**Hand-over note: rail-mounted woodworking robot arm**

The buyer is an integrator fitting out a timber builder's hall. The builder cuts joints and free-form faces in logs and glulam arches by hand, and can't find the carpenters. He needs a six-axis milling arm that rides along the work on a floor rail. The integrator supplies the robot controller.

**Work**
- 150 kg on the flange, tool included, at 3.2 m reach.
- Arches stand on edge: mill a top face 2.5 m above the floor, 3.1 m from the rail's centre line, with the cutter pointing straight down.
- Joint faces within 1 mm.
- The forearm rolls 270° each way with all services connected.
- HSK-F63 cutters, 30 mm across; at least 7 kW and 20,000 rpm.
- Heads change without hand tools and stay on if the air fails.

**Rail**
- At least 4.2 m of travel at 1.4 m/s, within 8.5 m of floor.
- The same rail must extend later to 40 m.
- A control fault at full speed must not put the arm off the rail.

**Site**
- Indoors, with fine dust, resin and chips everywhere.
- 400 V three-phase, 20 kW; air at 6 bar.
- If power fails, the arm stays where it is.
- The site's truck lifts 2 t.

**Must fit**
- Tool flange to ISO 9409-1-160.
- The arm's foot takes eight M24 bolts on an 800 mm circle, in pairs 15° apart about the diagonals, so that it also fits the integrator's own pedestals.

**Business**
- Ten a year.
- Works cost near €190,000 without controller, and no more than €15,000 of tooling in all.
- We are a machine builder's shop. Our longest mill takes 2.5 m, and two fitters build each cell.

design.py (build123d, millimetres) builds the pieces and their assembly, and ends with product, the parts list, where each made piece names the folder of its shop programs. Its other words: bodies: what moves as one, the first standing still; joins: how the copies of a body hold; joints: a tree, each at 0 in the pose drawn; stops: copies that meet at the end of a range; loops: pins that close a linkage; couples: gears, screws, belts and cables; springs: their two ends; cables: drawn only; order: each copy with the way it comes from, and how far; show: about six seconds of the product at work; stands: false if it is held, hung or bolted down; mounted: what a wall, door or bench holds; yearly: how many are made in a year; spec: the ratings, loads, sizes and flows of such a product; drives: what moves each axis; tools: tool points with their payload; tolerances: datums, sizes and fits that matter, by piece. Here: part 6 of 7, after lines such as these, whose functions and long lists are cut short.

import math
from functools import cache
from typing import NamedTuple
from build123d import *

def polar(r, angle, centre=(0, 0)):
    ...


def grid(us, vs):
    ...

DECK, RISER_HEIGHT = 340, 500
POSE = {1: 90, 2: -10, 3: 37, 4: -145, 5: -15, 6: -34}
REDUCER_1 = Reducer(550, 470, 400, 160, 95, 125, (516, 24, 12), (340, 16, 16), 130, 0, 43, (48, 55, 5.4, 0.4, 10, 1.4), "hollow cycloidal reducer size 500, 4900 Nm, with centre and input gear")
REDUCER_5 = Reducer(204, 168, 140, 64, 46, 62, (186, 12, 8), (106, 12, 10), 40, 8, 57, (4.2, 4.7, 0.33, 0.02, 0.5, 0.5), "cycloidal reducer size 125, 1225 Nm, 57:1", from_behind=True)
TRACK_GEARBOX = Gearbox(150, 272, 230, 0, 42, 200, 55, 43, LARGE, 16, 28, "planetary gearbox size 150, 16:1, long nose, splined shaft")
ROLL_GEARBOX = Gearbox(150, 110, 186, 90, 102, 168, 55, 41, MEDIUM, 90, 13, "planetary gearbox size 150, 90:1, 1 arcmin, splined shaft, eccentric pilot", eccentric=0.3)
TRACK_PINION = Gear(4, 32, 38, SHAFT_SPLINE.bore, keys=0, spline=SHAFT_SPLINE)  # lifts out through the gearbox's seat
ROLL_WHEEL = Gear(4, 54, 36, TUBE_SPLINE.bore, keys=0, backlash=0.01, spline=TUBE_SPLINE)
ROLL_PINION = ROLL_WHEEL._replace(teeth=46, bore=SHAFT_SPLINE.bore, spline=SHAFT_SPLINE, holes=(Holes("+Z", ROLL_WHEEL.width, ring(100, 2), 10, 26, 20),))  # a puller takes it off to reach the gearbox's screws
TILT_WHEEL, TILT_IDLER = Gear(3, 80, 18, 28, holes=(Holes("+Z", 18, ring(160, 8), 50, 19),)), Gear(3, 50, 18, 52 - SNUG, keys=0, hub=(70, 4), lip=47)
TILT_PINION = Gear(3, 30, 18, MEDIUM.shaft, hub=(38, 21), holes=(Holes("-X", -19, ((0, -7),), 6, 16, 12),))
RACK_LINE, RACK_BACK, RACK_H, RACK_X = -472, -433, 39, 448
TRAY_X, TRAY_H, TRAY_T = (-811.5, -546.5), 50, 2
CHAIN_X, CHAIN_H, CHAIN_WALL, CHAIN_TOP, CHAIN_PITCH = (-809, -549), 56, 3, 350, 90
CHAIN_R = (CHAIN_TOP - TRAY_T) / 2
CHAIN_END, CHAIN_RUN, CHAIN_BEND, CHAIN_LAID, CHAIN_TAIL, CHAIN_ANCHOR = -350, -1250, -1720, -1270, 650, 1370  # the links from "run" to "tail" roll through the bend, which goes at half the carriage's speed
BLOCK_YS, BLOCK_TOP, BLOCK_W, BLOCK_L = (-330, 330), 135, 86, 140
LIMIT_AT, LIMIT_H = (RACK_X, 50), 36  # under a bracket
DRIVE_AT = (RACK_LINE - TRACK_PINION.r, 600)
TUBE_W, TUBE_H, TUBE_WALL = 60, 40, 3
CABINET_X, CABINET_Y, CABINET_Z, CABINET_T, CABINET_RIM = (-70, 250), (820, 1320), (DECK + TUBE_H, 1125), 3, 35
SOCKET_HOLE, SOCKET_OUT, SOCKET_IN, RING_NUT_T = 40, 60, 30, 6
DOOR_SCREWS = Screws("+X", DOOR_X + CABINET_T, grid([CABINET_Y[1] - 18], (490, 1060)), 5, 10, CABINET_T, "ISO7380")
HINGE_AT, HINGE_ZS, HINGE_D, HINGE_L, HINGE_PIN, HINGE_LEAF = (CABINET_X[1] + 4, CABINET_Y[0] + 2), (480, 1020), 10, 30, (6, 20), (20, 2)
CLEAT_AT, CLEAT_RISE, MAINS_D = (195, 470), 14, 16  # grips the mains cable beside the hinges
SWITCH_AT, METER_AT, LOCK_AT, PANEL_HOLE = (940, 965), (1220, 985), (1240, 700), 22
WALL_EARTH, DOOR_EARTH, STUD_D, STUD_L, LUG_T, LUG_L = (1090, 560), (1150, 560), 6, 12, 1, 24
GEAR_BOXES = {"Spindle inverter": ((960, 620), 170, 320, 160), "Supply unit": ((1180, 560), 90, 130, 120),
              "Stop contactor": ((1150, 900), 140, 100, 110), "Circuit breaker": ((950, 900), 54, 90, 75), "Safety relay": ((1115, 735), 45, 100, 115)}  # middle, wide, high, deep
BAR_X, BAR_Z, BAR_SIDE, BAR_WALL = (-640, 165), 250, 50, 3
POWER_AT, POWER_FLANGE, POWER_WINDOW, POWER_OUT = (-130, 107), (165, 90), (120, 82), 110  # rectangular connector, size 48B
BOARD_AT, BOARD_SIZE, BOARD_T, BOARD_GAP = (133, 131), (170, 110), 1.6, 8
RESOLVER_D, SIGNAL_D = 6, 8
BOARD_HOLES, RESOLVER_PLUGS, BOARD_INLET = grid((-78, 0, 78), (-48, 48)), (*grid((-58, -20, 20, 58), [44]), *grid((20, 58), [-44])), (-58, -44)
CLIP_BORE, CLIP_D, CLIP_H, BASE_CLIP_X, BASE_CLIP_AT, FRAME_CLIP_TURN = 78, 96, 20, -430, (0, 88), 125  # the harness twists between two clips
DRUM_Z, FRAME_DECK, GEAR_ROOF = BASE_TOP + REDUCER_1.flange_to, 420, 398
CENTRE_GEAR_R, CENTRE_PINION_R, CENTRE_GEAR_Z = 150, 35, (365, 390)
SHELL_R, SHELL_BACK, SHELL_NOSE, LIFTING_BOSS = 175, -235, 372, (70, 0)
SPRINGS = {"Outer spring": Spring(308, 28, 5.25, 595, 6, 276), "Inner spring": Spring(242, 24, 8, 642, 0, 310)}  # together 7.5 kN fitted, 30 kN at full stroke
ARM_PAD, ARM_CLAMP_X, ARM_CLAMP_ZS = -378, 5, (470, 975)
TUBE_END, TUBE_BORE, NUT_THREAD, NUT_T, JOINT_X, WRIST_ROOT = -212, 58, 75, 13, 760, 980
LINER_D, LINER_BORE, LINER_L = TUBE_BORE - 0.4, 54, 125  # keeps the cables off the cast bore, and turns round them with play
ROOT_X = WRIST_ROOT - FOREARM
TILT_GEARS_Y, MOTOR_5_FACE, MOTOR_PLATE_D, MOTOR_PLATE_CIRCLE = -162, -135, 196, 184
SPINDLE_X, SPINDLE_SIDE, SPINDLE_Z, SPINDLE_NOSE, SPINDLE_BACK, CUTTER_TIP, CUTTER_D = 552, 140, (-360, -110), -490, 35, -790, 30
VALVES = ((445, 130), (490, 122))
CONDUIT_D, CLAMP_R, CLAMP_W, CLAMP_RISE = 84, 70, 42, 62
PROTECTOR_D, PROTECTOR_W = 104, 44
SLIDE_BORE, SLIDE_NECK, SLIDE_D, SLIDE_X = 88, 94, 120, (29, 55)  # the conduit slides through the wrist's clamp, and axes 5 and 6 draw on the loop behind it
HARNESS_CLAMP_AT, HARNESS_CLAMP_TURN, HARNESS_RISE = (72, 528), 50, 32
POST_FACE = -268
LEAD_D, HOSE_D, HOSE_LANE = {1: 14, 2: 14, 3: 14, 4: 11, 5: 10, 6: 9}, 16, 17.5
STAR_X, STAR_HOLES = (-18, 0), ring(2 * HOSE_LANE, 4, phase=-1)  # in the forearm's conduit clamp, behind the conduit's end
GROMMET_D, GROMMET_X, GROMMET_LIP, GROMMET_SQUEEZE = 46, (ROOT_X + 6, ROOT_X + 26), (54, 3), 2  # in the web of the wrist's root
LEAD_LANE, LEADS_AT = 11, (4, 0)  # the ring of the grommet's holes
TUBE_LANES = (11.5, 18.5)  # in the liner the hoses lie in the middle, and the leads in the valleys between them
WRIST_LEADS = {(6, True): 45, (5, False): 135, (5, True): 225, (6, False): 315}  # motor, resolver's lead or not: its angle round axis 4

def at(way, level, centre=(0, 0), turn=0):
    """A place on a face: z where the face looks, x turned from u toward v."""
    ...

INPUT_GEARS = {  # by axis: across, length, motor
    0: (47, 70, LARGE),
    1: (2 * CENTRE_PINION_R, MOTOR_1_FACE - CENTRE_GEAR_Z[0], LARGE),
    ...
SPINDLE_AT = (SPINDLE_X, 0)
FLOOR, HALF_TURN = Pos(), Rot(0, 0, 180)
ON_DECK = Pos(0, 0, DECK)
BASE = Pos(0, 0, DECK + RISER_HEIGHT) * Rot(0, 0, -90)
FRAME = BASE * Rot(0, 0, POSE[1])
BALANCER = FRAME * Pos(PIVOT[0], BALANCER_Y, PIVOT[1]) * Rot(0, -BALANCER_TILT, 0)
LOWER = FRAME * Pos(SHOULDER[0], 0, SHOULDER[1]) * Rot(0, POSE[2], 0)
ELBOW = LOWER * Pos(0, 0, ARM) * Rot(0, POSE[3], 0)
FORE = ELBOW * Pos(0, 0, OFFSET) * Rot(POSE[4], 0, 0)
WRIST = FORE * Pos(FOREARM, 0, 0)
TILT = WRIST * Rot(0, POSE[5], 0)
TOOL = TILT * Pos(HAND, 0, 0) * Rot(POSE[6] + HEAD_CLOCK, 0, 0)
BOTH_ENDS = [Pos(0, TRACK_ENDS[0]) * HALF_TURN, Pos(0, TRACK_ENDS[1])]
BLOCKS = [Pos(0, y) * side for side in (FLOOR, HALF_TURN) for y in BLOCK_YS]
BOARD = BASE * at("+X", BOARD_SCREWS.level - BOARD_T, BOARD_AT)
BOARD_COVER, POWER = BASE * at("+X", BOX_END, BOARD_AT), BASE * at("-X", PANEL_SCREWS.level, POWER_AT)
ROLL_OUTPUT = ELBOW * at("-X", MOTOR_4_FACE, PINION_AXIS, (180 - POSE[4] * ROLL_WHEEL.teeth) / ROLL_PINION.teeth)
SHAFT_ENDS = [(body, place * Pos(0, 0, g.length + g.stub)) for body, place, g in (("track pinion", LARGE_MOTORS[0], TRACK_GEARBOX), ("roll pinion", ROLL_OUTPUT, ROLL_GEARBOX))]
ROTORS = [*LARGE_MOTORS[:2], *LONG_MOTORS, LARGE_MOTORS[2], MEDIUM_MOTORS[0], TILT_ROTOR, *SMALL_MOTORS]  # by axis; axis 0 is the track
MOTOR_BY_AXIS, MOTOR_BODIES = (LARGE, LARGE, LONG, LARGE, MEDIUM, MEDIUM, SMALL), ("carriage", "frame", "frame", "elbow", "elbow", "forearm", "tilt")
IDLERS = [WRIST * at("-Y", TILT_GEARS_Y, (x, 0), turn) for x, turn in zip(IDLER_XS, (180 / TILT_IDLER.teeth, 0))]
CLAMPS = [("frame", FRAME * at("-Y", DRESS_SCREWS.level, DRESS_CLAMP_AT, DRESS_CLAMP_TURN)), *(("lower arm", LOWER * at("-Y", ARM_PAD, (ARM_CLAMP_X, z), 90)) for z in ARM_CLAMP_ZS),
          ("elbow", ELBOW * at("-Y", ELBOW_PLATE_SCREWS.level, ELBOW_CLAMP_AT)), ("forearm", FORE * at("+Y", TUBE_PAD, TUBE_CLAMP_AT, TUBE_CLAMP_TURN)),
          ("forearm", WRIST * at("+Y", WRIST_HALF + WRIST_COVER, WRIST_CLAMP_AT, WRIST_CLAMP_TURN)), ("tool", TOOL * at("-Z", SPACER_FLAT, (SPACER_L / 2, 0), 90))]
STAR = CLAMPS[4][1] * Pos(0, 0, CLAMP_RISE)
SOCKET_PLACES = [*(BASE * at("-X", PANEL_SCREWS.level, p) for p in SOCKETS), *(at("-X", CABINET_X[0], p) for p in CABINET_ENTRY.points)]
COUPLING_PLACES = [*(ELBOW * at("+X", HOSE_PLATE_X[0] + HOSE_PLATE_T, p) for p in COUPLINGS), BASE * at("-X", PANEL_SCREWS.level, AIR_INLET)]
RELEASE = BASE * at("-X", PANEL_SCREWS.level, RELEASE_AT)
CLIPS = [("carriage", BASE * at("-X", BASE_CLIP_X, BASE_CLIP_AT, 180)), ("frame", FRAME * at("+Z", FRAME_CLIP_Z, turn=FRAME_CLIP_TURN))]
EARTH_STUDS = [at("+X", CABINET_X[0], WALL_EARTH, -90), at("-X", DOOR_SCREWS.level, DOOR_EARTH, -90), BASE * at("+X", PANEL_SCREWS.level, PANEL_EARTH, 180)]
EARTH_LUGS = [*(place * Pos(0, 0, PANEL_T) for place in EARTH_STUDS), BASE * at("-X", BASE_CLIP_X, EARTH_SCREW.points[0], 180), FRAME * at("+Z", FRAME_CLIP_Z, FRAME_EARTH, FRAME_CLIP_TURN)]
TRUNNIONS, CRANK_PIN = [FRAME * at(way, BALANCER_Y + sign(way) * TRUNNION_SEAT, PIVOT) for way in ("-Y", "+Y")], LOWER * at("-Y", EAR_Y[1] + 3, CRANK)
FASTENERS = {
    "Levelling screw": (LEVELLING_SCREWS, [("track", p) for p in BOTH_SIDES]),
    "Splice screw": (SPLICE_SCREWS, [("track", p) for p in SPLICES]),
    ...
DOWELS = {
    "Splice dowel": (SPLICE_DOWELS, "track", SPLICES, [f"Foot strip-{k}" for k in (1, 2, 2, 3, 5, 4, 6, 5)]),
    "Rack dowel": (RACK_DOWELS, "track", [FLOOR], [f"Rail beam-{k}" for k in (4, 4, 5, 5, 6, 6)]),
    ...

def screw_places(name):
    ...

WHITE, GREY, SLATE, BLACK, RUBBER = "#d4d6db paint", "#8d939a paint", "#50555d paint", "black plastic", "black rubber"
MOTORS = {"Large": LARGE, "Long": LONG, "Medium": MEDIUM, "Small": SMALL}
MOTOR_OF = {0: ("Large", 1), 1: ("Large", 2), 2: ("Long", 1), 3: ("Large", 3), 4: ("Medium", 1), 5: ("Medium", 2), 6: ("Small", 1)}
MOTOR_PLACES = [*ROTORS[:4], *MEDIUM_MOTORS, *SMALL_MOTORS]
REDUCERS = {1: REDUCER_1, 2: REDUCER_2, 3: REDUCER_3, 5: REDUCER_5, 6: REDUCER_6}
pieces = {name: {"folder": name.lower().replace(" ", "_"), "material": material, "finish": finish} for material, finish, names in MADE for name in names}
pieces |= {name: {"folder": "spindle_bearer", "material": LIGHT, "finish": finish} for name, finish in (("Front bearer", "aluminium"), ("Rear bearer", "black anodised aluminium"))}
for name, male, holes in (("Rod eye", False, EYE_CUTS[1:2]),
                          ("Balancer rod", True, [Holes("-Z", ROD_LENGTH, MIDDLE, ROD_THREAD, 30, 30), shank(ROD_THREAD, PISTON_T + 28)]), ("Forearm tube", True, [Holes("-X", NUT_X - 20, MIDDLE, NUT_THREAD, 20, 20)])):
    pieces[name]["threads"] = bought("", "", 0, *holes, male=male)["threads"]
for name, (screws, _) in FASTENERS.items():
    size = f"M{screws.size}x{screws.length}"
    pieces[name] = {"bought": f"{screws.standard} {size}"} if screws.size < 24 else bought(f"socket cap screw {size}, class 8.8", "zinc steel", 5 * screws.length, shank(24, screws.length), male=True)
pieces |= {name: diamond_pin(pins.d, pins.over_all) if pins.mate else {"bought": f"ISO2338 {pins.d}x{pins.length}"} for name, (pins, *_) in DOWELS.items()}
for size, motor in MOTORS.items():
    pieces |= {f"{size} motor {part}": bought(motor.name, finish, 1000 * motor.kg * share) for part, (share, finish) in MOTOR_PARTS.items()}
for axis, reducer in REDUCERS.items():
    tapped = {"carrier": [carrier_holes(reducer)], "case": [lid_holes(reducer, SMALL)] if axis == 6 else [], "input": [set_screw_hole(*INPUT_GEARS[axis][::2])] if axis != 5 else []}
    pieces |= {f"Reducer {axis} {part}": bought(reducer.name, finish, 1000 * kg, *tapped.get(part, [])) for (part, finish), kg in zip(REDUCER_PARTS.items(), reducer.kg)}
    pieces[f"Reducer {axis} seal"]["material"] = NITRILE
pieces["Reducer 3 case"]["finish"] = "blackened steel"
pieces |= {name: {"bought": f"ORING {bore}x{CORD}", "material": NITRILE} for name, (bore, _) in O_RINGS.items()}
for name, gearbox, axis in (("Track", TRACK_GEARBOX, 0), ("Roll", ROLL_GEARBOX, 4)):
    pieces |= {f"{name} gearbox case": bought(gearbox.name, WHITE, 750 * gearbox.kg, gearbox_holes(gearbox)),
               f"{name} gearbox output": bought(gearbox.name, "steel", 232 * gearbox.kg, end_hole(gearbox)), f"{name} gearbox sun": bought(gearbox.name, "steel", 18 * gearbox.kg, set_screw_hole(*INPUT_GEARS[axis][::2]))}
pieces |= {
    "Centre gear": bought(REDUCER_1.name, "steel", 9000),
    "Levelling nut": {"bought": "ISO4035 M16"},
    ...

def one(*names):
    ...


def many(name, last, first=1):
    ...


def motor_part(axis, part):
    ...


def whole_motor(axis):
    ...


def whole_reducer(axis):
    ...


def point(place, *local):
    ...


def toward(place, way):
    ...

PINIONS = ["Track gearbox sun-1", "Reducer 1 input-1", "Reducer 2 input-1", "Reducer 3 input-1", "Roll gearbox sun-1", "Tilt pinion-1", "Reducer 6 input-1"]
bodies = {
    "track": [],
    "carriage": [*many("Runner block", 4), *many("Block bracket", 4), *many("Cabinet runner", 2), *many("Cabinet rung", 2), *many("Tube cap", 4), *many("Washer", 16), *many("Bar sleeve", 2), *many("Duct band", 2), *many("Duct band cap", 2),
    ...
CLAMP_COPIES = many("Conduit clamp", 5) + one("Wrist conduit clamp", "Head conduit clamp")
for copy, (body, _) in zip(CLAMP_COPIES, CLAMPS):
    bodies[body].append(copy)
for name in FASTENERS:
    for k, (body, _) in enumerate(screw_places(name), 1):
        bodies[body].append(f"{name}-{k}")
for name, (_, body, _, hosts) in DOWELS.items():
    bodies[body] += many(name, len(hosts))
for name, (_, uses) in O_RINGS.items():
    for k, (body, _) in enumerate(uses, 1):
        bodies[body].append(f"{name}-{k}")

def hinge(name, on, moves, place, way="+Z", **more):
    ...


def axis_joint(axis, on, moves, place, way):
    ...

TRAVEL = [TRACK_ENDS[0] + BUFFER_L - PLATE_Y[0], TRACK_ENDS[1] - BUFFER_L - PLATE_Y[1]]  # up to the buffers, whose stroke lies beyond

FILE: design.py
joints = [
    {"name": "track", "type": "slide", "on": "track", "moves": "carriage", "at": [0, 0, BLOCK_TOP], "axis": [0, 1, 0], "range": TRAVEL},
    {"name": "chain bend", "type": "slide", "on": "track", "moves": "chain bend", "at": [sum(CHAIN_X) / 2, CHAIN_BEND, TRAY_T], "axis": [0, 1, 0], "range": [end / 2 for end in TRAVEL], "lifts_off": True},
    axis_joint(1, "carriage", "frame", FRAME * Pos(0, 0, DRUM_Z), "+Z"),
    axis_joint(2, "frame", "lower arm", LOWER, "+Y"),
    axis_joint(3, "lower arm", "elbow", ELBOW, "+Y"),
    axis_joint(4, "elbow", "forearm", FORE, "+X"),
    axis_joint(5, "forearm", "tilt", TILT, "+Y"),
    axis_joint(6, "tilt", "tool", TOOL, "+X"),
    hinge("spindle", "tool", "spindle", TOOL * Pos(*SPINDLE_AT, SPINDLE_Z[0]), "-Z"),
    hinge("balancer", "frame", "balancer", BALANCER, "+Y"),
    {"name": "balancer rod", "type": "slide", "on": "balancer", "moves": "balancer rod", "at": point(BALANCER, SHELL_NOSE, 0, 0), "axis": toward(BALANCER, "+X"), "range": [-3, 246]},
    hinge("main switch", "carriage", "main switch", at("+X", DOOR_SCREWS.level, SWITCH_AT), range=[0, 90], holds_by=one("Main switch", "Main switch handle")),
    hinge("door lock", "carriage", "door lock", at("+X", DOOR_SCREWS.level, LOCK_AT), range=[0, 90], holds_by=one("Door lock", "Door lock cam")),
    hinge("track pinion", "carriage", "track pinion", Pos(*DRIVE_AT, DECK)),
    hinge("centre gear", "frame", "centre gear", FRAME * Pos(0, 0, CENTRE_GEAR_Z[0])),
    hinge("roll pinion", "elbow", "roll pinion", ROLL_OUTPUT, "-Z"),
    hinge("tilt wheel", "forearm", "tilt wheel", WRIST * at("-Y", TILT_GEARS_Y)),
    *(hinge(f"idler {k}", "forearm", f"idler {k}", place) for k, place in enumerate(IDLERS, 1)),
    *(hinge(f"rotor {axis}", on, f"rotor {axis}", place) for axis, (on, place) in enumerate(zip(MOTOR_BODIES, MOTOR_PLACES))),
]


def geared(follows, drive, ratio, *between, **more):
    return {"follows": follows, "drive": drive, "ratio": ratio, "between": list(between), **more}


couples = [
    {"follows": "chain bend", "drive": "track", "ratio": 0.5, "cable": True},
    geared("track pinion", "track", -math.degrees(1 / TRACK_PINION.r), "Track pinion-1", "Rack-1"),
    geared("rotor 0", "track pinion", -TRACK_GEARBOX.ratio, PINIONS[0], "Track gearbox output-1", unit=True),
    geared("centre gear", "axis 1", REDUCER_1.ratio, "Centre gear-1", "Reducer 1 carrier-1", unit=True),
    geared("rotor 1", "centre gear", CENTRE_GEAR_R / CENTRE_PINION_R, PINIONS[1], "Centre gear-1", unit=True),
    *(geared(f"rotor {axis}", f"axis {axis}", way * REDUCERS[axis].ratio, PINIONS[axis], f"Reducer {axis} carrier-1", unit=True) for axis, way in ((2, -1), (3, 1), (6, 1))),
    geared("roll pinion", "axis 4", -ROLL_WHEEL.teeth / ROLL_PINION.teeth, "Roll pinion-1", "Roll wheel-1"),
    geared("rotor 4", "roll pinion", -ROLL_GEARBOX.ratio, PINIONS[4], "Roll gearbox output-1", unit=True),
    geared("tilt wheel", "axis 5", -REDUCER_5.ratio, "Reducer 5 input-1", "Reducer 5 carrier-1", unit=True),
    geared("idler 1", "tilt wheel", -TILT_WHEEL.teeth / TILT_IDLER.teeth, "Tilt idler-1", "Tilt wheel-1"),
    geared("idler 2", "idler 1", -1, "Tilt idler-2", "Tilt idler-1"),
    geared("rotor 5", "idler 2", -TILT_IDLER.teeth / TILT_PINION.teeth, PINIONS[5], "Tilt idler-2"),
]
# Rated is the motor's stall torque through its gearing, less losses, or the reducer's own rating where that is lower. Speeds are the most that a move reaches.
# Reaching forward with 150 kg, axis 2 carries up to 12.3 kNm, of which the balancer takes 6.2. Its drive is left with 6.7 at most, and with 7.5 for a short time when the arm bends over backward.
RATINGS = {0: (6500, 12000, 1600), 1: (4400, 11000, 100), 2: (7000, 14000, 90), 3: (4900, 9000, 90), 4: (1140, 2400, 170), 5: (1225, 3000, 120), 6: (600, 1500, 190)}  # rated, peak, speed
drives = [{"joint": f"axis {axis}" if axis else "track", "by": [motor_part(axis, "stator"), motor_part(axis, "rotor")], "rated": rated, "peak": peak, "speed": speed, "brake": True} for axis, (rated, peak, speed) in RATINGS.items()]
drives.append({"joint": "spindle", "by": one("Spindle stator", "Spindle shaft"), "rated": 6.4, "peak": 8, "speed": 144000})

LINKS = {"track": FLOOR, "chain bend": FLOOR, "carriage": FLOOR, "frame": FRAME, "lower arm": LOWER, "elbow": ELBOW, "forearm": FORE, "tilt": TILT, "tool": TOOL}


def on(body, *points, place=None):
    return [(body, ((place or LINKS[body]) * Pos(*p)).position) for p in points]


def clamped(k, *xs):
    body, place = CLAMPS[k]
    return on(body, *((x, 0, CLAMP_RISE) for x in xs or (-40, 40)), place=place)


def headings(spots):
    steps = [b[1] - a[1] for a, b in zip(spots, spots[1:])]
    return [(a / a.length ** 2 + b / b.length ** 2).normalized() for a, b in zip((steps[0], *steps), (*steps, steps[-1]))]


def lane(spots, r, angle, zero=(0.2, 0.1, 1)):
    """The way of one cable in a bundle, r from its middle; where it starts, its angle counts from the direction zero."""
    side, (u, v), way = Vector(zero), polar(r, angle), []
    for (body, p), heading in zip(spots, headings(spots)):
        side = (side - heading * side.dot(heading)).normalized()
        way.append((body, p + side * u + heading.cross(side) * v))
    return way


def round_the_loop(spots, r, angle):
    """A lane that hangs free behind the elbow, and comes to the forearm's rear end at this angle round axis 4."""
    return lane((spots + on("forearm", *((x, 0, 0) for x in TUBE_WAY[:2])))[::-1], r, -angle, toward(ELBOW, "+Y"))[:1:-1]


def through_the_tube(r, angle):
    """The loose way of one line along axis 4. It lies straight with the axis at zero, and winds by as much as the forearm is turned."""
    first, *_, last = TUBE_WAY
    return on("forearm", *((x, *polar(r, angle - POSE[4] * (last - x) / (last - first))) for x in TUBE_WAY))


def cable(d, finish, *runs):
    spots = sum(runs, [])
    return {"d": d, "finish": finish, "through": [[body, [round(v, 2) for v in p], [round(v, 4) for v in heading]] for (body, p), heading in zip(spots, headings(spots))]}


def from_plug(body, place, out=SOCKET_OUT):
    return on(body, (0, 0, out), (0, 0, out + 4), place=place)


def from_socket(body, place, pin=(0, 0)):
    return on(body, (*pin, -SOCKET_IN), (*pin, -SOCKET_IN - 4), place=place)


def to_motor(axis, aside, angled=False):
    """Into a motor's plug: straight, or along the motor from its flange."""
    x, _, z = MOTORS[MOTOR_OF[axis][0]].plug
    points = ((x - 8, aside, z + 24), (x - 8, aside, z + 20)) if angled else ((x + 4, aside, z), (x, aside, z))
    return on(MOTOR_BODIES[axis], *points, place=MOTOR_PLACES[axis])


UP_THE_SLEEVE = (on("carriage", (0, 0, CLIP_H), (0, 0, 0), place=CLIPS[0][1]) + on("carriage", (-250, 0, 82), (-115, 0, 72), (-34, 0, 102), (0, 0, 180), (0, 0, 200), place=BASE)
                 + on("frame", (0, 0, 0), (0, 0, CLIP_H), place=CLIPS[1][1]))
UP_THE_ARM = (on("frame", (0, -55, 525), (-25, -155, 492), (-50, -235, 452), (-18, -292, 448))
              + on("frame", (-16, 0, HARNESS_RISE), (16, 0, HARNESS_RISE), place=FRAME * at("-Y", POST_FACE, HARNESS_CLAMP_AT, HARNESS_CLAMP_TURN)) + on("frame", (135, -315, 585), (215, -345, 655))
              + on("lower arm", (-25, -330, 20), (5, -292, 150), (15, -285, 270), (50, -270, 600), (25, -280, 980), (28, -295, 1110), (32, -328, 1200), (30, -345, 1310), (-20, -312, 1415))
              + on("elbow", (-196, -228, 62), (-232, -110, 10)))
TUBE_WAY = (-265, -245, TUBE_END + LINER_L, 40, 160, 280, 300)
INTO_THE_LOOP = on("elbow", (-315, 5, 0), (-400, 90, 10))
BRANCHES = {
    1: on("frame", (-2, 62, 520)),
    2: on("frame", (25, 45, 560), (45, 180, 680), (95, 272, 755)),
    3: on("elbow", (-250, -15, -95), (-235, 85, -180), (-240, 210, -145), (-200, 255, -35)),  # the slack that axis 3 takes up when the arm bends over backward
    4: on("elbow", (-262, 70, -10), (-255, 220, 30), (-210, 330, 130), (-100, 348, 190), (15, 292, 200)),
    5: [],
    6: on("forearm", (ROOT_X + 60, 34, 0), (ROOT_X + 78, 98, 0), (ROOT_X + 125, 142, 0), (-400, 154, 0), (-250, 158, 0), (-110, 170, 0), (-42, 158, 0), (-20, 112, 0), place=WRIST),
}
POWER_PINS = grid((-36, 0, 36), (-18, 18))
SIGNAL_SOCKET, HEAD_SOCKET, HEAD_OUTLET, MAINS_SOCKET, CONTROL_SOCKET = SOCKET_PLACES

def to_the_wrist(angle):
    """A lead joins the hoses in their loop, passes them at the window, and is gripped in the grommet."""
    loop = round_the_loop(INTO_THE_LOOP + BEHIND_THE_ELBOW[-1:], LEAD_LANE, angle)[:-1] + round_the_loop(BEHIND_THE_ELBOW, 26, angle)[-1:]
    past = on("forearm", (400, *polar(46, angle, (-14, 0))), *((x, *polar(LEAD_LANE, angle, (-14, 0))) for x in (560, 750)))
    return loop + through_the_tube(TUBE_LANES[1], angle) + past + on("forearm", *((x, *polar(LEAD_LANE, angle, LEADS_AT)) for x in (GROMMET_X[0], GROMMET_X[1] + GROMMET_LIP[1])), place=WRIST)


def motor_lead(axis, resolver):
    """Power and brake from the power connector, or the resolver's lead from the measurement board, to a motor of the arm."""
    if resolver:
        x = RESOLVER_PLUGS[axis - 1]
        start = on("carriage", (*x, BOARD_T), (*x, 36), (*x, 40), place=BOARD) + lane(UP_THE_SLEEVE, 13, 60 * axis)
    else:
        start = from_socket("carriage", POWER, POWER_PINS[axis - 1]) + lane(UP_THE_SLEEVE, 30, 36 * axis)
    arm = lane(UP_THE_ARM, 16 if resolver else 10, 90 * axis + 45 * resolver) if axis > 2 else []
    tube = to_the_wrist(WRIST_LEADS[axis, resolver]) if axis > 4 else []
    aside = 9 if resolver else -5
    across_plug = Vector(toward(MOTOR_PLACES[axis], "+Y")) * (aside - 2)
    branch = [(body, p + across_plug) for body, p in BRANCHES[axis]]
    return cable(RESOLVER_D if resolver else LEAD_D[axis], RUBBER, start, arm, tube, branch, to_motor(axis, aside, angled=axis in (1, 4)))


PROTECTORS = [on(body, (0, 0, -PROTECTOR_W / 2), (0, 0, PROTECTOR_W / 2), place=place)
              for body, place in (("lower arm", LOWER * Pos(ARM_CLAMP_X, ARM_PAD - CLAMP_RISE, 700)), ("forearm", FORE * Pos(1740, 605, -80) * Rot(0, 45, 0)))]
# The conduits' loops stand out to the side, far enough for the ranges of axes 2 and 3 and for the wrap round the flange
LOWER_CONDUIT = (clamped(0, -25, 25) + on("frame", (20, -540, 670), (245, -555, 720)) + on("lower arm", (25, -540, 115), (20, -500, 270)) + clamped(1) + clamped(2)
                 + on("lower arm", (20, -450, 1160)) + on("elbow", (30, -400, 85), (115, -255, 260)) + clamped(3, -25, 25))
UPPER_CONDUIT = (clamped(4, STAR_X[1], 25) + on("forearm", (810, 180, 103), (987, 230, 214), (1164, 260, 163)) + clamped(5, -SLIDE_X[1], SLIDE_X[1])
                 + on("forearm", (1530, 390, -100), (1600, 525, -150)) + PROTECTORS[1] + on("forearm", (1825, 530, 45), (1830, 395, 105), (1835, 250, 135)) + clamped(6, -25, 25))
OVER_THE_BALANCER = on("frame", (5, 8, 570), (-10, 20, 740), (-90, 115, 870), (-249, 170, 921), (-420, 40, 957), (-481, -120, 956), (-494, -240, 935), (-470, -360, 865), (-380, -455, 785), (-280, -495, 732))
ROUND_THE_ELBOW = on("elbow", (460, -160, 328), (492, -50, 342), (502, 90, 305), (507, 190, 120), (500, 222, -20), (440, 240, -145))
UNDER_THE_ELBOW = [ROUND_THE_ELBOW[:4] + on("elbow", *loop) for loop in (((523, 240, -46), (492, 250, -150), (379, 262, -216)), ((444, 235, 20), (410, 250, -65), (341, 262, -138)))]  # spindle's fan and thermistor
TIE_D, TIE_W = 60, 10
BEHIND_THE_ELBOW = on("elbow", (-100, 250, -200), (-320, 232, -165), (-435, 190, -50), (-435, 110, 100))
OUT_OF_THE_WINDOW = on("forearm", (340, 0, 0), (425, 22, -4), (490, 85, -16), (555, 146, -24))
HOSE_ENDS = {  # 24 V, field bus, air, spindle power
    "#8c2f39 plastic": ((45, 115, -150), (0, 185, -110), (10, 170, -40), (70, 126, -24), (130, 119, -23), (141, 119, -23)),
    "#2f8f4a plastic": ((75, 115, -150), (80, 175, -60), (55, 180, 55), (85, 150, 125), (150, 124, 120), (180, 116, 52), (180, 116, 45)),
    "#2a62b5 plastic": ((90, 105, -110), (100, 125, 10), (108, 60, 112), (108, -50, 110), (70, -128, 48), (15, -142, 5), (5, -138, -55), (45, -128, -102), (105, -120, -112), (160, -117, -95), (180, -116, -50), (180, -116, -45)),
    RUBBER: ((45, 120, -160), (5, 185, -80), (20, 160, 5), (80, 124, 23), (130, 119, 23), (141, 119, 23)),
}
LEAVING_THE_CHAIN = on("carriage", (-590, 120, 378), (-480, 300, 392), (-400, 450, 404))
CHAIN_LINES = {"limits": (5, -607), "control": (12, -620), "mains": (20, -640), "signal": (10, -659), "air": (HOSE_D, -676), "power": (30, -703), "track motor": (14, -729), "track resolver": (RESOLVER_D, -744)}  # across, x


def hoses():
    for k, (finish, end) in enumerate(HOSE_ENDS.items()):
        start = from_socket("carriage", COUPLING_PLACES[4]) if k == 2 else from_socket("carriage", HEAD_SOCKET, polar(12, 90 * k))
        yield cable(HOSE_D, finish, start, lane(UP_THE_SLEEVE, 30, -36 * k), lane(OVER_THE_BALANCER + LOWER_CONDUIT + ROUND_THE_ELBOW, 20, 90 * k), from_plug("elbow", COUPLING_PLACES[k])[::-1])
        angle, star = 180 + 90 * k, on("forearm", *((x, *STAR_HOLES[k]) for x in STAR_X), place=STAR)
        loose = round_the_loop(BEHIND_THE_ELBOW, HOSE_LANE, angle) + through_the_tube(TUBE_LANES[0], angle) + lane(OUT_OF_THE_WINDOW, HOSE_LANE, angle, toward(FORE, "+Y"))[1:]
        yield cable(HOSE_D, finish, from_socket("elbow", COUPLING_PLACES[k]), loose, star, lane(UPPER_CONDUIT, HOSE_LANE, 90 * k, toward(STAR, "-Z"))[1:], on("tool", *end))


def thin_leads():
    for k, loop in enumerate(UNDER_THE_ELBOW):
        yield cable(5, RUBBER, from_socket("carriage", HEAD_SOCKET, polar(12, 160 + 40 * k)), lane(UP_THE_SLEEVE, 6, 180 * k), lane(OVER_THE_BALANCER + LOWER_CONDUIT + loop, 6, 180 * k), from_plug("elbow", COUPLING_PLACES[3])[::-1])


def tie(spots, k):
    body, p = spots[k]
    return cable(TIE_D, SLATE, [(body, p + headings(spots)[k] * side * TIE_W / 2) for side in (-1, 1)])


def round_the_bend(x):
    low, high, centre = TRAY_T + CHAIN_H / 2, CHAIN_TOP - CHAIN_H / 2, (CHAIN_BEND, CHAIN_TOP - CHAIN_R)
    bend = [(x, *polar(CHAIN_R - CHAIN_H / 2, a, centre)) for a in range(270, 89, -30)]
    return on("track", (x, CHAIN_TAIL, low)) + on("chain bend", (x, CHAIN_LAID, low), (x, CHAIN_BEND + 2, low), *bend, (x, CHAIN_BEND + 2, high)) + on("carriage", (x, CHAIN_RUN, high))


def from_the_hall(name, *runs):
    """A line from the feed box through the chain to the carriage."""
    (d, x), high = CHAIN_LINES[name], CHAIN_TOP - CHAIN_H / 2
    return cable(d, RUBBER, on("track", (x, CHAIN_ANCHOR, TRAY_T + CHAIN_H / 2)), round_the_bend(x), on("carriage", (x, CHAIN_END + 50, high), (x, CHAIN_END + 60, high)), *runs)


def up_to_panel(place, out=SOCKET_OUT):
    x, y, z = point(place, 0, 0, out)
    return on("carriage", (x - 70, y + 20, 560), (x - 8, y + 62, z - 170), (x, y + 56, z - 36)) + from_plug("carriage", place, out)[::-1]


def in_cabinet(*points):
    return on("carriage", *points, place=Pos(CABINET_X[0], 0))


def from_lug(k, body="carriage"):
    return on(body, (LUG_L, 0, 3.7), (LUG_L + 3, 0, 3.7), place=EARTH_LUGS[k])


EARTH, BUS = "#7fae2a plastic", "#2f8f4a plastic"
cables = [
    cable(CONDUIT_D, RUBBER, LOWER_CONDUIT), cable(CONDUIT_D, RUBBER, UPPER_CONDUIT), *(cable(PROTECTOR_D, RUBBER, run) for run in PROTECTORS), *hoses(), *thin_leads(),
    tie(OVER_THE_BALANCER, 4), tie(OVER_THE_BALANCER, 5), tie(ROUND_THE_ELBOW, 4),
    *(motor_lead(axis, resolver) for axis in BRANCHES for resolver in (False, True)),
    cable(SIGNAL_D, RUBBER, from_socket("carriage", SIGNAL_SOCKET), on("carriage", (-122, -43, 62), (-75, -44, 68), (*BOARD_INLET, 40), (*BOARD_INLET, 36), (*BOARD_INLET, BOARD_T), place=BOARD)),
    # the chain's side bands, and its lines
    *(cable(CHAIN_H - 8, BLACK, round_the_bend(x)) for x in (CHAIN_X[0] + CHAIN_H / 2, CHAIN_X[1] - CHAIN_H / 2)),
    *(from_the_hall(name, lane(LEAVING_THE_CHAIN, 22, 72 * k), on("carriage", (30 * k - 360, 600, 445)), up_to_panel(*plug))
      for k, (name, *plug) in enumerate((("power", POWER, POWER_OUT), ("air", COUPLING_PLACES[4]), ("signal", SIGNAL_SOCKET)))),
    from_the_hall("mains", lane(LEAVING_THE_CHAIN, 22, 216), on("carriage", (-365, 650, 385), (-350, 920, 405), (-262, 1065, 422)), from_plug("carriage", MAINS_SOCKET)[::-1]),
    from_the_hall("control", lane(LEAVING_THE_CHAIN, 22, 288), on("carriage", (-390, 650, 380), (-375, 980, 405), (-275, 1162, 422)), from_plug("carriage", CONTROL_SOCKET)[::-1]),
    *(from_the_hall(name, on("carriage", (aside - 715, 110, 385), (aside - 590, 330, 535)), to_motor(0, -aside)) for name, aside in (("track motor", 5), ("track resolver", -9))),
    from_the_hall("limits", on("carriage", (-575, -130, 300), (-500, -80, 294), (-480, -80, 294), (440, 120, 294), (455, 125, 294), (478, 150, 255), (478, 195, 135), (RACK_X, 270, 112)),
                  on("carriage", (RACK_X, LIMIT_AT[1] - 24, 112), (RACK_X, LIMIT_AT[1] - 20, 112), place=BLOCKS[1])),
    # the head lines, in one hybrid cable from the cabinet to the base: spindle and its earth, fan, thermistor, 24 V and field bus
    cable(20, RUBBER, from_plug("carriage", HEAD_OUTLET), on("carriage", (-210, 945, 445), (-250, 875, 555), (-130, 815, 675), (-45, 785, 780), (-10, 785, 935), (-5, 750, 975)), from_plug("carriage", HEAD_SOCKET)[::-1]),
    # in the cabinet; what goes to the door passes its hinges
    cable(MAINS_D, RUBBER, from_socket("carriage", MAINS_SOCKET), in_cabinet((150, 1050, 410), (250, 900, 404), (265, 837, 458), (265, 837, 482), (250, 850, 700), (205, 900, 880), (225, 935, 955), (273, 940, 965), (278, 940, 965))),
    cable(6, RUBBER, from_socket("carriage", CONTROL_SOCKET, (-8, 0)), in_cabinet((70, 1160, 440), (70, 1115, 490), (70, 1115, 680), (70, 1115, 685))),  # stop circuit
    cable(6, RUBBER, in_cabinet((70, 1093, 735), (70, 1045, 735))),  # quick stop and safe torque off
    cable(6, RUBBER, in_cabinet((50, 1115, 785), (50, 1115, 850))),  # contactor's coils
    cable(6, RUBBER, in_cabinet((40, 1150, 625), (40, 1150, 630), (40, 1125, 680), (40, 1125, 685))),
    cable(6, RUBBER, in_cabinet((118, 1115, 760), (123, 1115, 760), (195, 1040, 810), (240, 880, 850), (245, 905, 950), (273, 934, 960), (278, 934, 960))),  # contacts of the emergency-off switch
    cable(6, BUS, from_socket("carriage", CONTROL_SOCKET, (8, 0)), in_cabinet((75, 1150, 402), (70, 1045, 410), (60, 1020, 455), (60, 1020, 460))),
    cable(6, BUS, from_socket("carriage", HEAD_OUTLET, (-10, 6)), in_cabinet((55, 935, 432), (62, 915, 455), (62, 915, 460))),
    cable(14, RUBBER, in_cabinet((278, 944, 968), (273, 944, 968), (235, 895, 1010), (170, 860, 1040), (85, 935, 1020), (45, 950, 950), (45, 950, 945))),
    cable(14, RUBBER, in_cabinet((45, 977, 920), (45, 1080, 920))),
    cable(14, RUBBER, in_cabinet((95, 1080, 875), (95, 1075, 875), (95, 1020, 850), (95, 995, 785), (95, 995, 780))),
    *(cable(8, RUBBER, in_cabinet((x, 1180, 850), (x, 1180, 625))) for x in (40, 80)),
    cable(5, RUBBER, in_cabinet((100, 1210, 625), (100, 1210, 640), (200, 1100, 690), (275, 875, 780), (285, 1050, 860), (255, 1195, 970), (283, 1220, 985), (288, 1220, 985))),
    cable(10, RUBBER, from_socket("carriage", HEAD_OUTLET, (0, -6)), in_cabinet((80, 960, 420), (108, 960, 432), (120, 960, 457), (120, 960, 460))),
    cable(6, RUBBER, from_socket("carriage", HEAD_OUTLET, (10, 6)), in_cabinet((80, 1000, 440), (85, 1120, 455), (85, 1165, 490), (85, 1165, 495))),
    cable(5, RUBBER, in_cabinet((110, 1225, 520), (136, 1270, 520))),
    # earth: mains socket to the cabinet and on to its door; power connector to the connector plate, the base and the turning frame
    cable(5, EARTH, from_socket("carriage", MAINS_SOCKET, (0, -13)), in_cabinet((55, 1090, 462), (30, 1090, 495)), from_lug(0)[::-1]),
    cable(5, EARTH, from_lug(0), in_cabinet((40, 1100, 500), (180, 1070, 485), (280, 880, 500), (300, 1100, 490)), from_lug(1)[::-1]),
    cable(5, EARTH, from_socket("carriage", POWER, (53, 30)), on("carriage", (-574, -72, 155), (-585, -66, 188), (-612, -52, 195), place=BASE), from_lug(2)[::-1]),
    cable(5, EARTH, from_socket("carriage", POWER, (-53, 30)), on("carriage", (-500, -175, 158), (-445, -135, 168), place=BASE), from_lug(3)[::-1]),
    cable(5, EARTH, from_socket("carriage", POWER, (53, -30)), UP_THE_SLEEVE, on("frame", (-14, 2, 482), (-62, 12, 490), (-112, 2, 456), (-116, -22, 433)), from_lug(4, "frame")[::-1]),
    # brake cores, looped through the release buttons
    cable(8, RUBBER, from_socket("carriage", POWER, (18, 32)), on("carriage", (-555, -106, 160), place=BASE), from_socket("carriage", RELEASE)[::-1]),
    # on the changer's robot half: air and 24 V to the lock valve
    cable(8, "#2a62b5 plastic", on("tool", (203, -112, 45), (203, -112, 50), (196, -92, 98), (190, -40, 126), (190, -34, 126))),
    cable(5, RUBBER, on("tool", (203, 112, 45), (203, 112, 50), (196, 92, 98), (190, 40, 126), (190, 34, 126))),
    # on the head, from the changer's tool half, the junction box and the air valves
    cable(14, "#2f8f4a plastic", on("tool", (238, -126, 45), (238, -126, 50), (195, -146, 88), (125, -146, 92), (116, -152, 142), (160, -192, 190), (222, -214, 214), (262, -172, 225), (262, -165, 225))),
    cable(HOSE_D, RUBBER, on("tool", (260, 116, 45), (260, 116, 60), (290, 85, 200), (390, 25, 305), (513, 0, 318), (635, 0, 173), (700, 0, 65), (665, 0, -15), (646, 0, -72), (646, 0, -80))),
    cable(10, "#8c2f39 plastic", on("tool", (245, -106, 45), (245, -106, 52), (215, -92, 112), (150, -75, 150), (140, -70, 215), (175, -125, 268), (203, -140, 270), (208, -140, 270))),
    cable(5, RUBBER, on("tool", (230, -140, 308), (230, -140, 313), (200, -138, 342), (140, -135, 340), (105, -135, 380), (120, -135, 435), (170, -135, 461), (215, -135, 447), (242, -135, 435), (247, -135, 435))),
    cable(5, RUBBER, on("tool", (215, -145, 308), (215, -145, 313), (195, -147, 375), (150, -147, 425), (160, -145, 480), (220, -140, 495), (270, -137, 472), (272, -137, 452))),
    *(cable(5, RUBBER, on("tool", (292, -152, z + 150), (297, -152, z + 150), (385, -160, z + 140), (x - 8, -182, z + 62), (x, -153, z + 25), (x, -149, z + 25))) for x, z in VALVES),
    cable(8, "#2a62b5 plastic", on("tool", (275, -125, 45), (275, -125, 50), (305, -152, 110), (385, -150, 215), (455, -143, 250), (490, -138, 194), (490, -138, 188))),
    cable(8, RUBBER, on("tool", (445, -138, 196), (445, -138, 202), (480, -156, 262), (560, -120, 265), (640, -40, 190), (668, 15, 60), (652, 30, -72), (652, 30, -80))),
    cable(8, "#2a62b5 plastic", on("tool", (260, -125, 45), (260, -125, 50), (290, -150, 85), (350, -155, 55), (410, -150, 22), (445, -138, 58), (445, -138, 64))),
    cable(8, "#a9bde0 plastic", on("tool", (490, -138, 56), (490, -138, 50), (528, -138, 14), (572, -136, 60), (595, -100, 225), (660, -60, 230), (708, -55, 180), (690, -45, 110), (655, -32, 20), (650, -30, -72), (650, -30, -80))),
]


def put(copies, place=None, way="+Z", travel=300, **more):
    step = {"put": copies if isinstance(copies, list) else [copies if copies[0] == "@" or copies[-1].isdigit() else f"{copies}-1"], **more}
    return [step | {"from": toward(place, way), "travel": travel} if place is not None else step]


def each(copies, place, way, travel=300):
    return [step for copy in copies for step in put(copy, place, way, travel)]


def fasten(*names, deep=0):
    """One step for all the screws of a name that go in the same way; "deep" inside a tube."""
    steps = {}
    for name in names:
        for k, (_, place) in enumerate(screw_places(name), 1):
            way = toward(place, "+Z")
            steps.setdefault((name, *way), {"put": [], "from": way, "travel": FASTENERS[name][0].length + deep + 12})["put"].append(f"{name}-{k}")
    return list(steps.values())


def pin(*names):
    steps = []
    for name in names:
        pins, _, places, hosts = DOWELS[name]
        steps += put(many(name, len(hosts)), places[0], pins.way, pins.length)
    return steps


def tuck_in(name, middle, first_washer=0, over=2):
    """Each screw of a ring comes in from the side, under what overhangs it, and then goes into its hole."""
    screws, steps = FASTENERS[name][0], []
    for k, (_, place) in enumerate(screw_places(name)):
        up, aside = toward(place, "+Z"), [round(a - b, 2) for a, b in zip(point(place), point(middle * at(screws.way, screws.level)))]
        steps += put(f"Washer-{first_washer + k}", path=[[10 * v for v in up], aside]) if first_washer else []
        steps += put(f"{name}-{k + 1}", path=[[(screws.length + over) * v for v in up], aside])
    return steps


def group(name, *steps):
    return [{"group": name, "steps": sum(steps, [])}]


MOTOR_O_RINGS = many("Large motor O-ring", 4) + many("Medium motor O-ring", 2) + one("Small motor O-ring")


def geared_motor(axis, *between):
    """A motor takes its O-ring and its pinion on the bench, and is changed with them."""
    return group(f"motor {axis}", put(whole_motor(axis)), put(MOTOR_O_RINGS[axis], ROTORS[axis], "+Z", 70), *between, put(PINIONS[axis], ROTORS[axis], "+Z", 70),
                 put(f"Set screw-{axis + 1}", ROTORS[axis], "-X", 30))


def ringed_case(axis, copies):
    return group(f"case {axis}", put(copies), put(f"Case {axis} O-ring-1", in_place="opened"))


def end_stop(k):
    def both(name, skip=0):
        return many(name, 2 * k + skip, 2 * k + skip - 1)

    place = BOTH_ENDS[k - 1]
    return (group(f"end stop {k}", put(f"End plate-{k}"), put(both("End foot"), place, "+Y", 40), put(both("End gusset"), place, "+Y", 400)) + put(f"@end stop {k}", place, "+Y")
            + put(both("Track buffer"), place, "+Y", 200) + put(both("Buffer nut"), place, "-Y", 160) + put(both("Buffer nut", 4), place, "+Y", 160))


def pinion_on(k, name):
    return each([name, f"Pinion washer-{k}", f"Pinion screw-{k}"], SHAFT_ENDS[k - 1][1], "+Z", 60)


def earthed(k):
    place = EARTH_STUDS[k - 1]
    return put(f"Earth stud-{k}", place, "-Z", 20) + put(f"Earth lug-{k}", place, "+Z", 400) + put(f"Earth nut-{k}", place, "+Z", 400)


# The harness is drawn in before the covers close. A press holds the balancer's springs while its eye is screwed on,
# and three jacking screws in its lid push the rod out to meet the crank pin
order = sum([
    put("Foot strip-1"), each(many("Foot strip", 6, 2) + many("Rail beam", 6) + many("Cross beam", 9), FLOOR, "+Z", 400), put(many("Levelling nut", 18), FLOOR, "+Z", 60), fasten("Levelling screw"),
    pin("Splice dowel"), put(many("Splice plate", 4), FLOOR), fasten("Splice screw"), pin("Rack dowel"),
    group("tray", put("Chain tray-2"), put(many("Anchor stud", 2), FLOOR, "-Z", 20)),
    each(["Chain tray-1", "@tray", "Chain tray-3", *many("Rail", 4), "Rack", *many("Limit bar", 2)], FLOOR, "+Z", 400), fasten("Rail screw", "Rack screw", "Limit bar screw"),
    each(many("Track cover", 3), FLOOR, "+Z"), fasten("Cover screw"), put(one("Chain anchor", "Chain bend", "Cable chain"), FLOOR), put(many("Anchor nut", 2), FLOOR, "+Z", 80),
    *(group(f"block {k}", put(f"Runner block-{k}"), put(f"Block bracket-{k}", FLOOR), put(many("Block screw", 4 * k, 4 * k - 3), FLOOR),
            (put("Limit sensor", FLOOR, "-Z", 80) + fasten("Sensor screw")) * (k == 2)) for k in range(1, 5)),
    each(["@block 2", "@block 4", "@block 1", "@block 3"], FLOOR, "-Y", 2100),
    end_stop(1), end_stop(2), fasten("End screw"),
    group("deck", put("Carriage plate"), pin("Riser dowel", "Riser diamond pin")), group("riser", put("Riser"), pin("Base dowel", "Base diamond pin")),
    put("@deck", FLOOR), fasten("Plate screw"), put("@riser", FLOOR, "+Z", 600), tuck_in("Riser bolt", ON_DECK, 1), tuck_in("Riser side bolt", ON_DECK, over=50),
    *(geared_motor(axis) for axis in INPUT_GEARS), geared_motor(5, put("Motor plate", WRIST, "-Y", 80), fasten("Motor 5 screw")),
    ringed_case(1, [*whole_reducer(1), "Centre gear-1"]), ringed_case(2, whole_reducer(2)), ringed_case(3, whole_reducer(3)),
    ringed_case(4, one("Roll gearbox case", "Roll gearbox output")), ringed_case(5, [*whole_reducer(5), "Reducer 5 input-1"]),
    group("track drive", put(one("Track gearbox case", "Track gearbox output")), pinion_on(1, "Track pinion")),
    put("@track drive", FLOOR, "+Z", 400), fasten("Drive screw"), put("@motor 0", FLOOR), fasten("Track motor screw"),
    put("Chain hood", FLOOR), fasten("Hood screw", "Chain screw"),
    group("turntable", put("Turning frame"), put("Sleeve seal", FRAME, "-Z"), put("@case 1", FRAME, "-Z"), fasten("Drum screw", "Deck oil screw", "Cheek oil screw"), put("Stop pin", FRAME, "-Z"),
          put("Carrier O-ring", FRAME, "-Z", 20)),
    group("sleeve", put("Harness sleeve"), put("Sleeve O-ring", in_place="opened")),
    group("foot", put("Base"), put("@sleeve", BASE), put("@turntable", BASE, "+Z", 400), fasten("Base screw"),
          put(["Harness clip-1", "Earth lug-4"], path=[toward(BASE, "-X"), [0, 0, 20], [0, 300, 0]]), put(["Harness gland-1", "Earth lug-5"], FRAME, "+Z", 700), fasten("Clip screw", "Earth screw", "Frame earth screw", deep=200)),
    put("@foot", BASE), tuck_in("Base bolt", BASE, 9),
    group("panel", put("Connector plate"), put(many("Standoff", 6), BASE, "-X", 30), put([*many("Socket", 2), "Hose coupling-5", "Brake release-1", "Power connector-1"], BASE, "-X", 80), fasten("Connector screw"),
          put(many("Socket nut", 2) + many("Coupling nut", 6, 5) + many("Connector nut", 4), BASE, "+X", 60), earthed(3), put("Measurement board", BASE, "+X", 60), fasten("Board screw"),
          put("Board case", BASE, "+X", 60), fasten("Board case screw")),
    put("Panel gasket", BASE, "-X", 20), put("@panel", BASE, "-X", 100), fasten("Panel screw"),
    put("@motor 1", FRAME, "+Z", 700), fasten("Motor 1 screw"), pin("Cradle dowel"), put("Cradle", FRAME, "+Z", 700), fasten("Cradle screw"),
    put("@case 2", FRAME, "-Y", 600), fasten("Cheek screw"), put("@motor 2", FRAME, "+Y"), fasten("Motor 2 screw"),
    put("Lower arm", LOWER, "-Y", 500), fasten("Shoulder screw"), put(many("Elbow stop pin", 2) + one("Shoulder stop pin"), LOWER, "+Y", 50), put(many("Buffer ring", 3), LOWER, "+Y", 45), put("Buffer ring-4", LOWER, "+Y", 30),
    group("plunger", put("Balancer rod"), put("Piston", BALANCER, "-X", 80), put("Piston nut", BALANCER, "-X", 50)),
    group("eye", put("Rod eye"), put("Eye bearing", BALANCER, "-Y", 60), put("Thrust ring-1", BALANCER, "-Y", 20), put("Thrust ring-2", BALANCER, "+Y", 20)),
    group("balancer", put("Balancer shell"), put("Rod guide", BALANCER, "+X", 90), fasten("Guide screw"), put("Trunnion bush-1", BALANCER, "-Y", 40), put("Trunnion bush-2", BALANCER, "+Y", 40), put(one(*SPRINGS), BALANCER, "-X", 700),
          put("@plunger", BALANCER, "-X", 750), put("Rod wiper", BALANCER, "+X", 60), put("@eye", BALANCER, "+X", 60), fasten("Eye screw"), put("Balancer lid", BALANCER, "-X", 100), fasten("Lid screw")),
    put("@balancer", BALANCER, "-X", 900), put("Trunnion-1", FRAME, "-Y", 80), put("Trunnion-2", FRAME, "+Y", 80), put("Crank pin", LOWER, "-Y"),
    *(put(f"Grease nipple-{k}", place, "+Z", 30) for k, place in enumerate([*TRUNNIONS, CRANK_PIN], 1)),
    group("elbow", put("Elbow housing"), fasten("Hub oil screw", "Gusset oil screw"), put("@case 3", ELBOW, "-Y"), fasten("Housing screw"), put("@motor 3", ELBOW, "+Y", 500), fasten("Motor 3 screw"),
          put(one("Front bearing cone", "Front bearing cup"), ELBOW, "+X", 90), put("Front seal", ELBOW, "+X", 40), put(one("Rear bearing cone", "Rear bearing cup"), ELBOW, "-X", 100),
          put("@case 4", ELBOW, "-X"), fasten("Gearbox screw"), pinion_on(2, "Roll pinion"), put("@motor 4", ELBOW, "+X", 500), fasten("Motor 4 screw")),
    put("@elbow", ELBOW, "+Y"), fasten("Elbow screw"), put(many("Hub cap", 2), LOWER, "-Y"), put("Arm buffer", LOWER, "+X", 40), fasten("Cap screw", "Buffer screw"),
    group("drive 6", put(whole_reducer(6)), put("@motor 6", TILT, "-X", 80), fasten("Motor 6 screw")),
    *(group(f"idler {k}", put(f"Tilt idler-{k}"), put([f"Idler inner ring-{k}", f"Idler outer ring-{k}"], WRIST, "+Y", 40), each([f"Idler circlip-{k}", f"Idler pin-{k}"], WRIST, "+Y", 40)) for k in (1, 2)),
    group("tilt body", put("Tilt body"), pin("Tilt dowel")),
    group("wrist", put("Wrist housing"), put("Wrist grommet", path=[[80 * v for v in toward(WRIST, "+X")], [200 * v for v in toward(WRIST, "+Y")]]),
          fasten("Wrist oil screw"), put("@tilt body", WRIST, "+X", 400), put("@case 5", WRIST, "-Y", 100), put(many("Tilt washer", 12), WRIST, "+Y"), fasten("Fork screw", "Tilt screw"),
          put("@drive 6", TILT, "+X", 400), fasten("Nose screw"), put(one("Support inner ring", "Support outer ring"), WRIST, "+Y", 100), put("Support hub", WRIST, "+Y", 100), fasten("Support screw"),
          put("Motor plate O-ring", WRIST, "-Y", 40), put("@motor 5", WRIST, "-Y"), fasten("Motor plate screw"), each(["Tilt wheel", "@idler 1", "@idler 2"], WRIST, "-Y", 60), put(many("Idler washer", 2), WRIST, "-Y", 20), fasten("Idler screw"),
          each(["Wrist gear gasket", "Wrist gear cover"], WRIST, "-Y", 80), each(["Wrist cable gasket", "Wrist cable cover"], WRIST, "+Y", 80), fasten("Gear side screw", "Cable side screw"),
          put("Tool flange", TOOL, "+X", 60), fasten("Flange screw"),
          pin("Root dowel"), put("Forearm extension", FORE, "-X", 60), put(many("Root washer", 12), FORE, "-X"), fasten("Root screw"),
          pin("Joint dowel"), put("Forearm tube", FORE, "-X", 60), tuck_in("Joint screw", FORE), put("Preload ring", FORE, "-X", 130)),
    put("@wrist", FORE, "+X", 700), each(["Roll wheel", "Tab washer", "Lock nut"], FORE, "-X", 120),
    each(["Gear gasket", "Gear cover"], ELBOW, "-X", 150), fasten("Gear cover screw"), put("Rear seal", ELBOW, "-X", 40), put("Tube liner", FORE, "-X", 140),
    put("Flange dowel", TOOL, "+X", 40), put("Tool spacer", TOOL, "+X", 60), fasten("Spacer screw"), pin("Spacer dowel", "Spacer diamond pin"), put(one("Changer robot half", "Changer tool half"), TOOL, "+X", 60), fasten("Changer screw"),
    put("Lock valve", TOOL, "+Z", 40), fasten("Lock valve screw"), pin("Changer dowel", "Changer diamond pin"),
    group("valves", put("Valve plate"), put(many("Air valve", 2), TOOL, "-Y", 40), fasten("Valve screw")),
    group("scanner", put("Scanner plate"), put(one("Scanner", "Junction box"), TOOL, "-Y", 40), fasten("Scanner screw")),
    group("tool frame", put("Adapter plate"), pin("Adapter dowel"), put(many("Side bar", 2), TOOL, "+X", 60), fasten("Side screw"), put(many("End bar", 2), TOOL, "+X", 100), fasten("End bar screw"),
          put("@valves", TOOL, "+X", 100), put("@scanner", TOOL, "-X", 100), fasten("Valve plate screw", "Scanner plate screw"), put(many("Plate nut", 4), TOOL, "+Y", 20)),
    put("@tool frame", TOOL, "+X", 200), fasten("Adapter screw"), pin("Bearer dowel"), put(one("Front bearer", "Rear bearer"), TOOL, "+X"), fasten("Bearer screw"), pin("Mount dowel"),
    group("spindle", put("Spindle mount"), pin("Spindle dowel", "Spindle diamond pin"), put(one("Spindle case", "Spindle nose", "Spindle cowl", "Spindle stator", "Spindle shaft"), TOOL, "+X", 60), fasten("Spindle screw")),
    put("@spindle", TOOL, "+X", 200), fasten("Mount screw"), put("Tool holder", TOOL, "-Z", 60), put("Cutter", TOOL, "-Z", 90),
    put("Dress plate", FRAME, "-Y", 60), put("Elbow plate", ELBOW, "-Y", 60), put("Hose plate", ELBOW, "+Y", 500), fasten("Dress plate screw", "Elbow plate screw", "Hose plate screw"),
    put(many("Hose coupling", 4), ELBOW, "+X", 80), put(many("Coupling nut", 4), ELBOW, "-X", 60),
    put("Harness clamp", FRAME, "-Y", 60), *(put(copy, place, "+Z", 60) for copy, (_, place) in zip(CLAMP_COPIES, CLAMPS)), fasten("Harness clamp screw", "Clamp screw", "Short clamp screw"),
    put("Conduit sleeve-1", CLAMPS[5][1], "-X", 30), put("Conduit sleeve-2", CLAMPS[5][1], "+X", 30), put("Cable star", STAR, "-X", 30),
    group("stand", put("Cabinet runner-1"), put(many("Cabinet rung", 2), FLOOR, "+X", 60), put("Cabinet runner-2", FLOOR, "+X", 60), put(many("Tube cap", 2), FLOOR, "-Y", 40), put(many("Tube cap", 4, 3), FLOOR, "+Y", 40),
          put(many("Rivet nut", 4), FLOOR, "+Z", 30)),
    put("@stand", FLOOR, "+Y", 500), fasten("Runner screw", deep=TUBE_H),
    group("cabinet", put("Cabinet floor"), put("Cabinet shell", FLOOR), put(many("Cabinet sill", 2), FLOOR, "+X", 20), put(many("Door standoff", 2), path=[[-20, 0, 0], [0, 0, 700]]),
          put("Cabinet roof", FLOOR), earthed(1), put(many("Socket", 5, 3), FLOOR, "-X", 80), put(many("Socket nut", 5, 3), path=[[60, 0, 0], [340, 0, 100]]),
          put("Cable cleat", path=[[0, 60, 0], [200, 0, 0]]), fasten("Cleat screw"),
          put(one(*GEAR_BOXES), FLOOR, "+X", 400), fasten("Switchgear screw"), put(one("Filter fan", "Outlet filter"), FLOOR, "+Y", 80), put(many("Vent screw", 8), path=[[0, -70, 0], [400, 0, 0]])),
    put("@cabinet", FLOOR, "+Y", 600), fasten("Cabinet screw"),
    group("door", put("Cabinet door"), put(many("Hinge eye", 2), FLOOR, "-X", 20), put(one("Main switch", "Main switch handle"), FLOOR, "+X", 80), put(one("Hour meter", "Door lock"), FLOOR, "+X", 80), put(many("Door nut", 3), FLOOR, "-X", 80),
          put("Door lock cam", FLOOR, "-X", 50), earthed(2)),
    put("Door gasket", FLOOR, "+X", 20), put("@door", path=[[0, -15, 0], [300, 0, 0]]), fasten("Door screw"),
    put(many("Hinge pin", 2), path=[[0, 0, -HINGE_PIN[1] - 5], [0, -60, 0]]),  # tacked on with the door in its place
    group("duct bar", put("Duct bar"), put(many("Duct band", 2), FLOOR, "-Y", 60), fasten("Band screw", deep=BAR_SIDE)),
    put("@duct bar", FLOOR, "-Y"), put(many("Bar sleeve", 2), FLOOR, "-Y", 60), fasten("Bar screw"), put("Duct", FLOOR, "-Y"), put(many("Duct band cap", 2), FLOOR, "-Y"), fasten("Ear screw"),
], [])

ARM_KG, RISER_KG, CARRIAGE_KG, HEAD_KG, TRACK_KG = 1280, 250, 500, 90, 1600
product = {
    "name": "Timber-milling robot on a floor track",
    "yearly": 10,

    "pieces": pieces,
    "bodies": bodies,
    "joins": [
        *([f"Foot strip-{k}", f"Rail beam-{k}", "weld"] for k in range(1, 7)),  # MIG fillets
        *([f"Cross beam-{k + 1}", f"Rail beam-{k // 3 + side}", "weld"] for k in range(9) for side in (1, 4)),
        *([*pair, "weld"] for k in range(1, 5) for pair in ((f"End foot-{k}", f"End plate-{(k + 1) // 2}"), (f"End gusset-{k}", f"End plate-{(k + 1) // 2}"), (f"End gusset-{k}", f"End foot-{k}"))),
        *([f"Hinge {half}-{k}", sheet, "weld"] for half, sheet in (("pin", "Cabinet shell-1"), ("eye", "Cabinet door-1")) for k in (1, 2)),  # TIG
        *([f"Cabinet rung-{k}", f"Cabinet runner-{side}", "weld"] for k in (1, 2) for side in (1, 2)),
        ["Cabinet shell-1", "Cabinet floor-1", "weld"], ["Cabinet roof-1", "Cabinet shell-1", "weld"], *([copy, "Cabinet shell-1", "weld"] for copy in many("Cabinet sill", 2)),
        *([f"Rivet nut-{k + 1}", f"Cabinet rung-{k % 2 + 1}", "crimp"] for k in range(4)),
        *([copy, "Cabinet shell-1", "press"] for copy in many("Door standoff", 2)), *([copy, "Chain tray-2", "press"] for copy in many("Anchor stud", 2)),
        *([f"{name}-{k}", host, "press"] for name, (*_, hosts) in DOWELS.items() for k, host in enumerate(hosts, 1)),
        *([copy, sheet, "press"] for copy, sheet in zip(many("Earth stud", 3), one("Cabinet shell", "Cabinet door", "Connector plate"))),
        *([f"Tube cap-{k + 1}", f"Cabinet runner-{k % 2 + 1}", "press"] for k in range(4)),
        *([copy, "Connector plate-1", "press"] for copy in many("Standoff", 6)), *([copy, "Duct-1", "clamp"] for copy in many("Duct band", 2) + many("Duct band cap", 2)),
        *(pair for k in (1, 2) for pair in ([f"Trunnion-{k}", "Cradle-1", "press"], [f"Trunnion bush-{k}", "Balancer shell-1", "press"],
                                            [f"Elbow stop pin-{k}", "Lower arm-1", "press"], [f"Thrust ring-{k}", "Rod eye-1", "press"], [f"Idler outer ring-{k}", f"Tilt idler-{k}", "press"])),
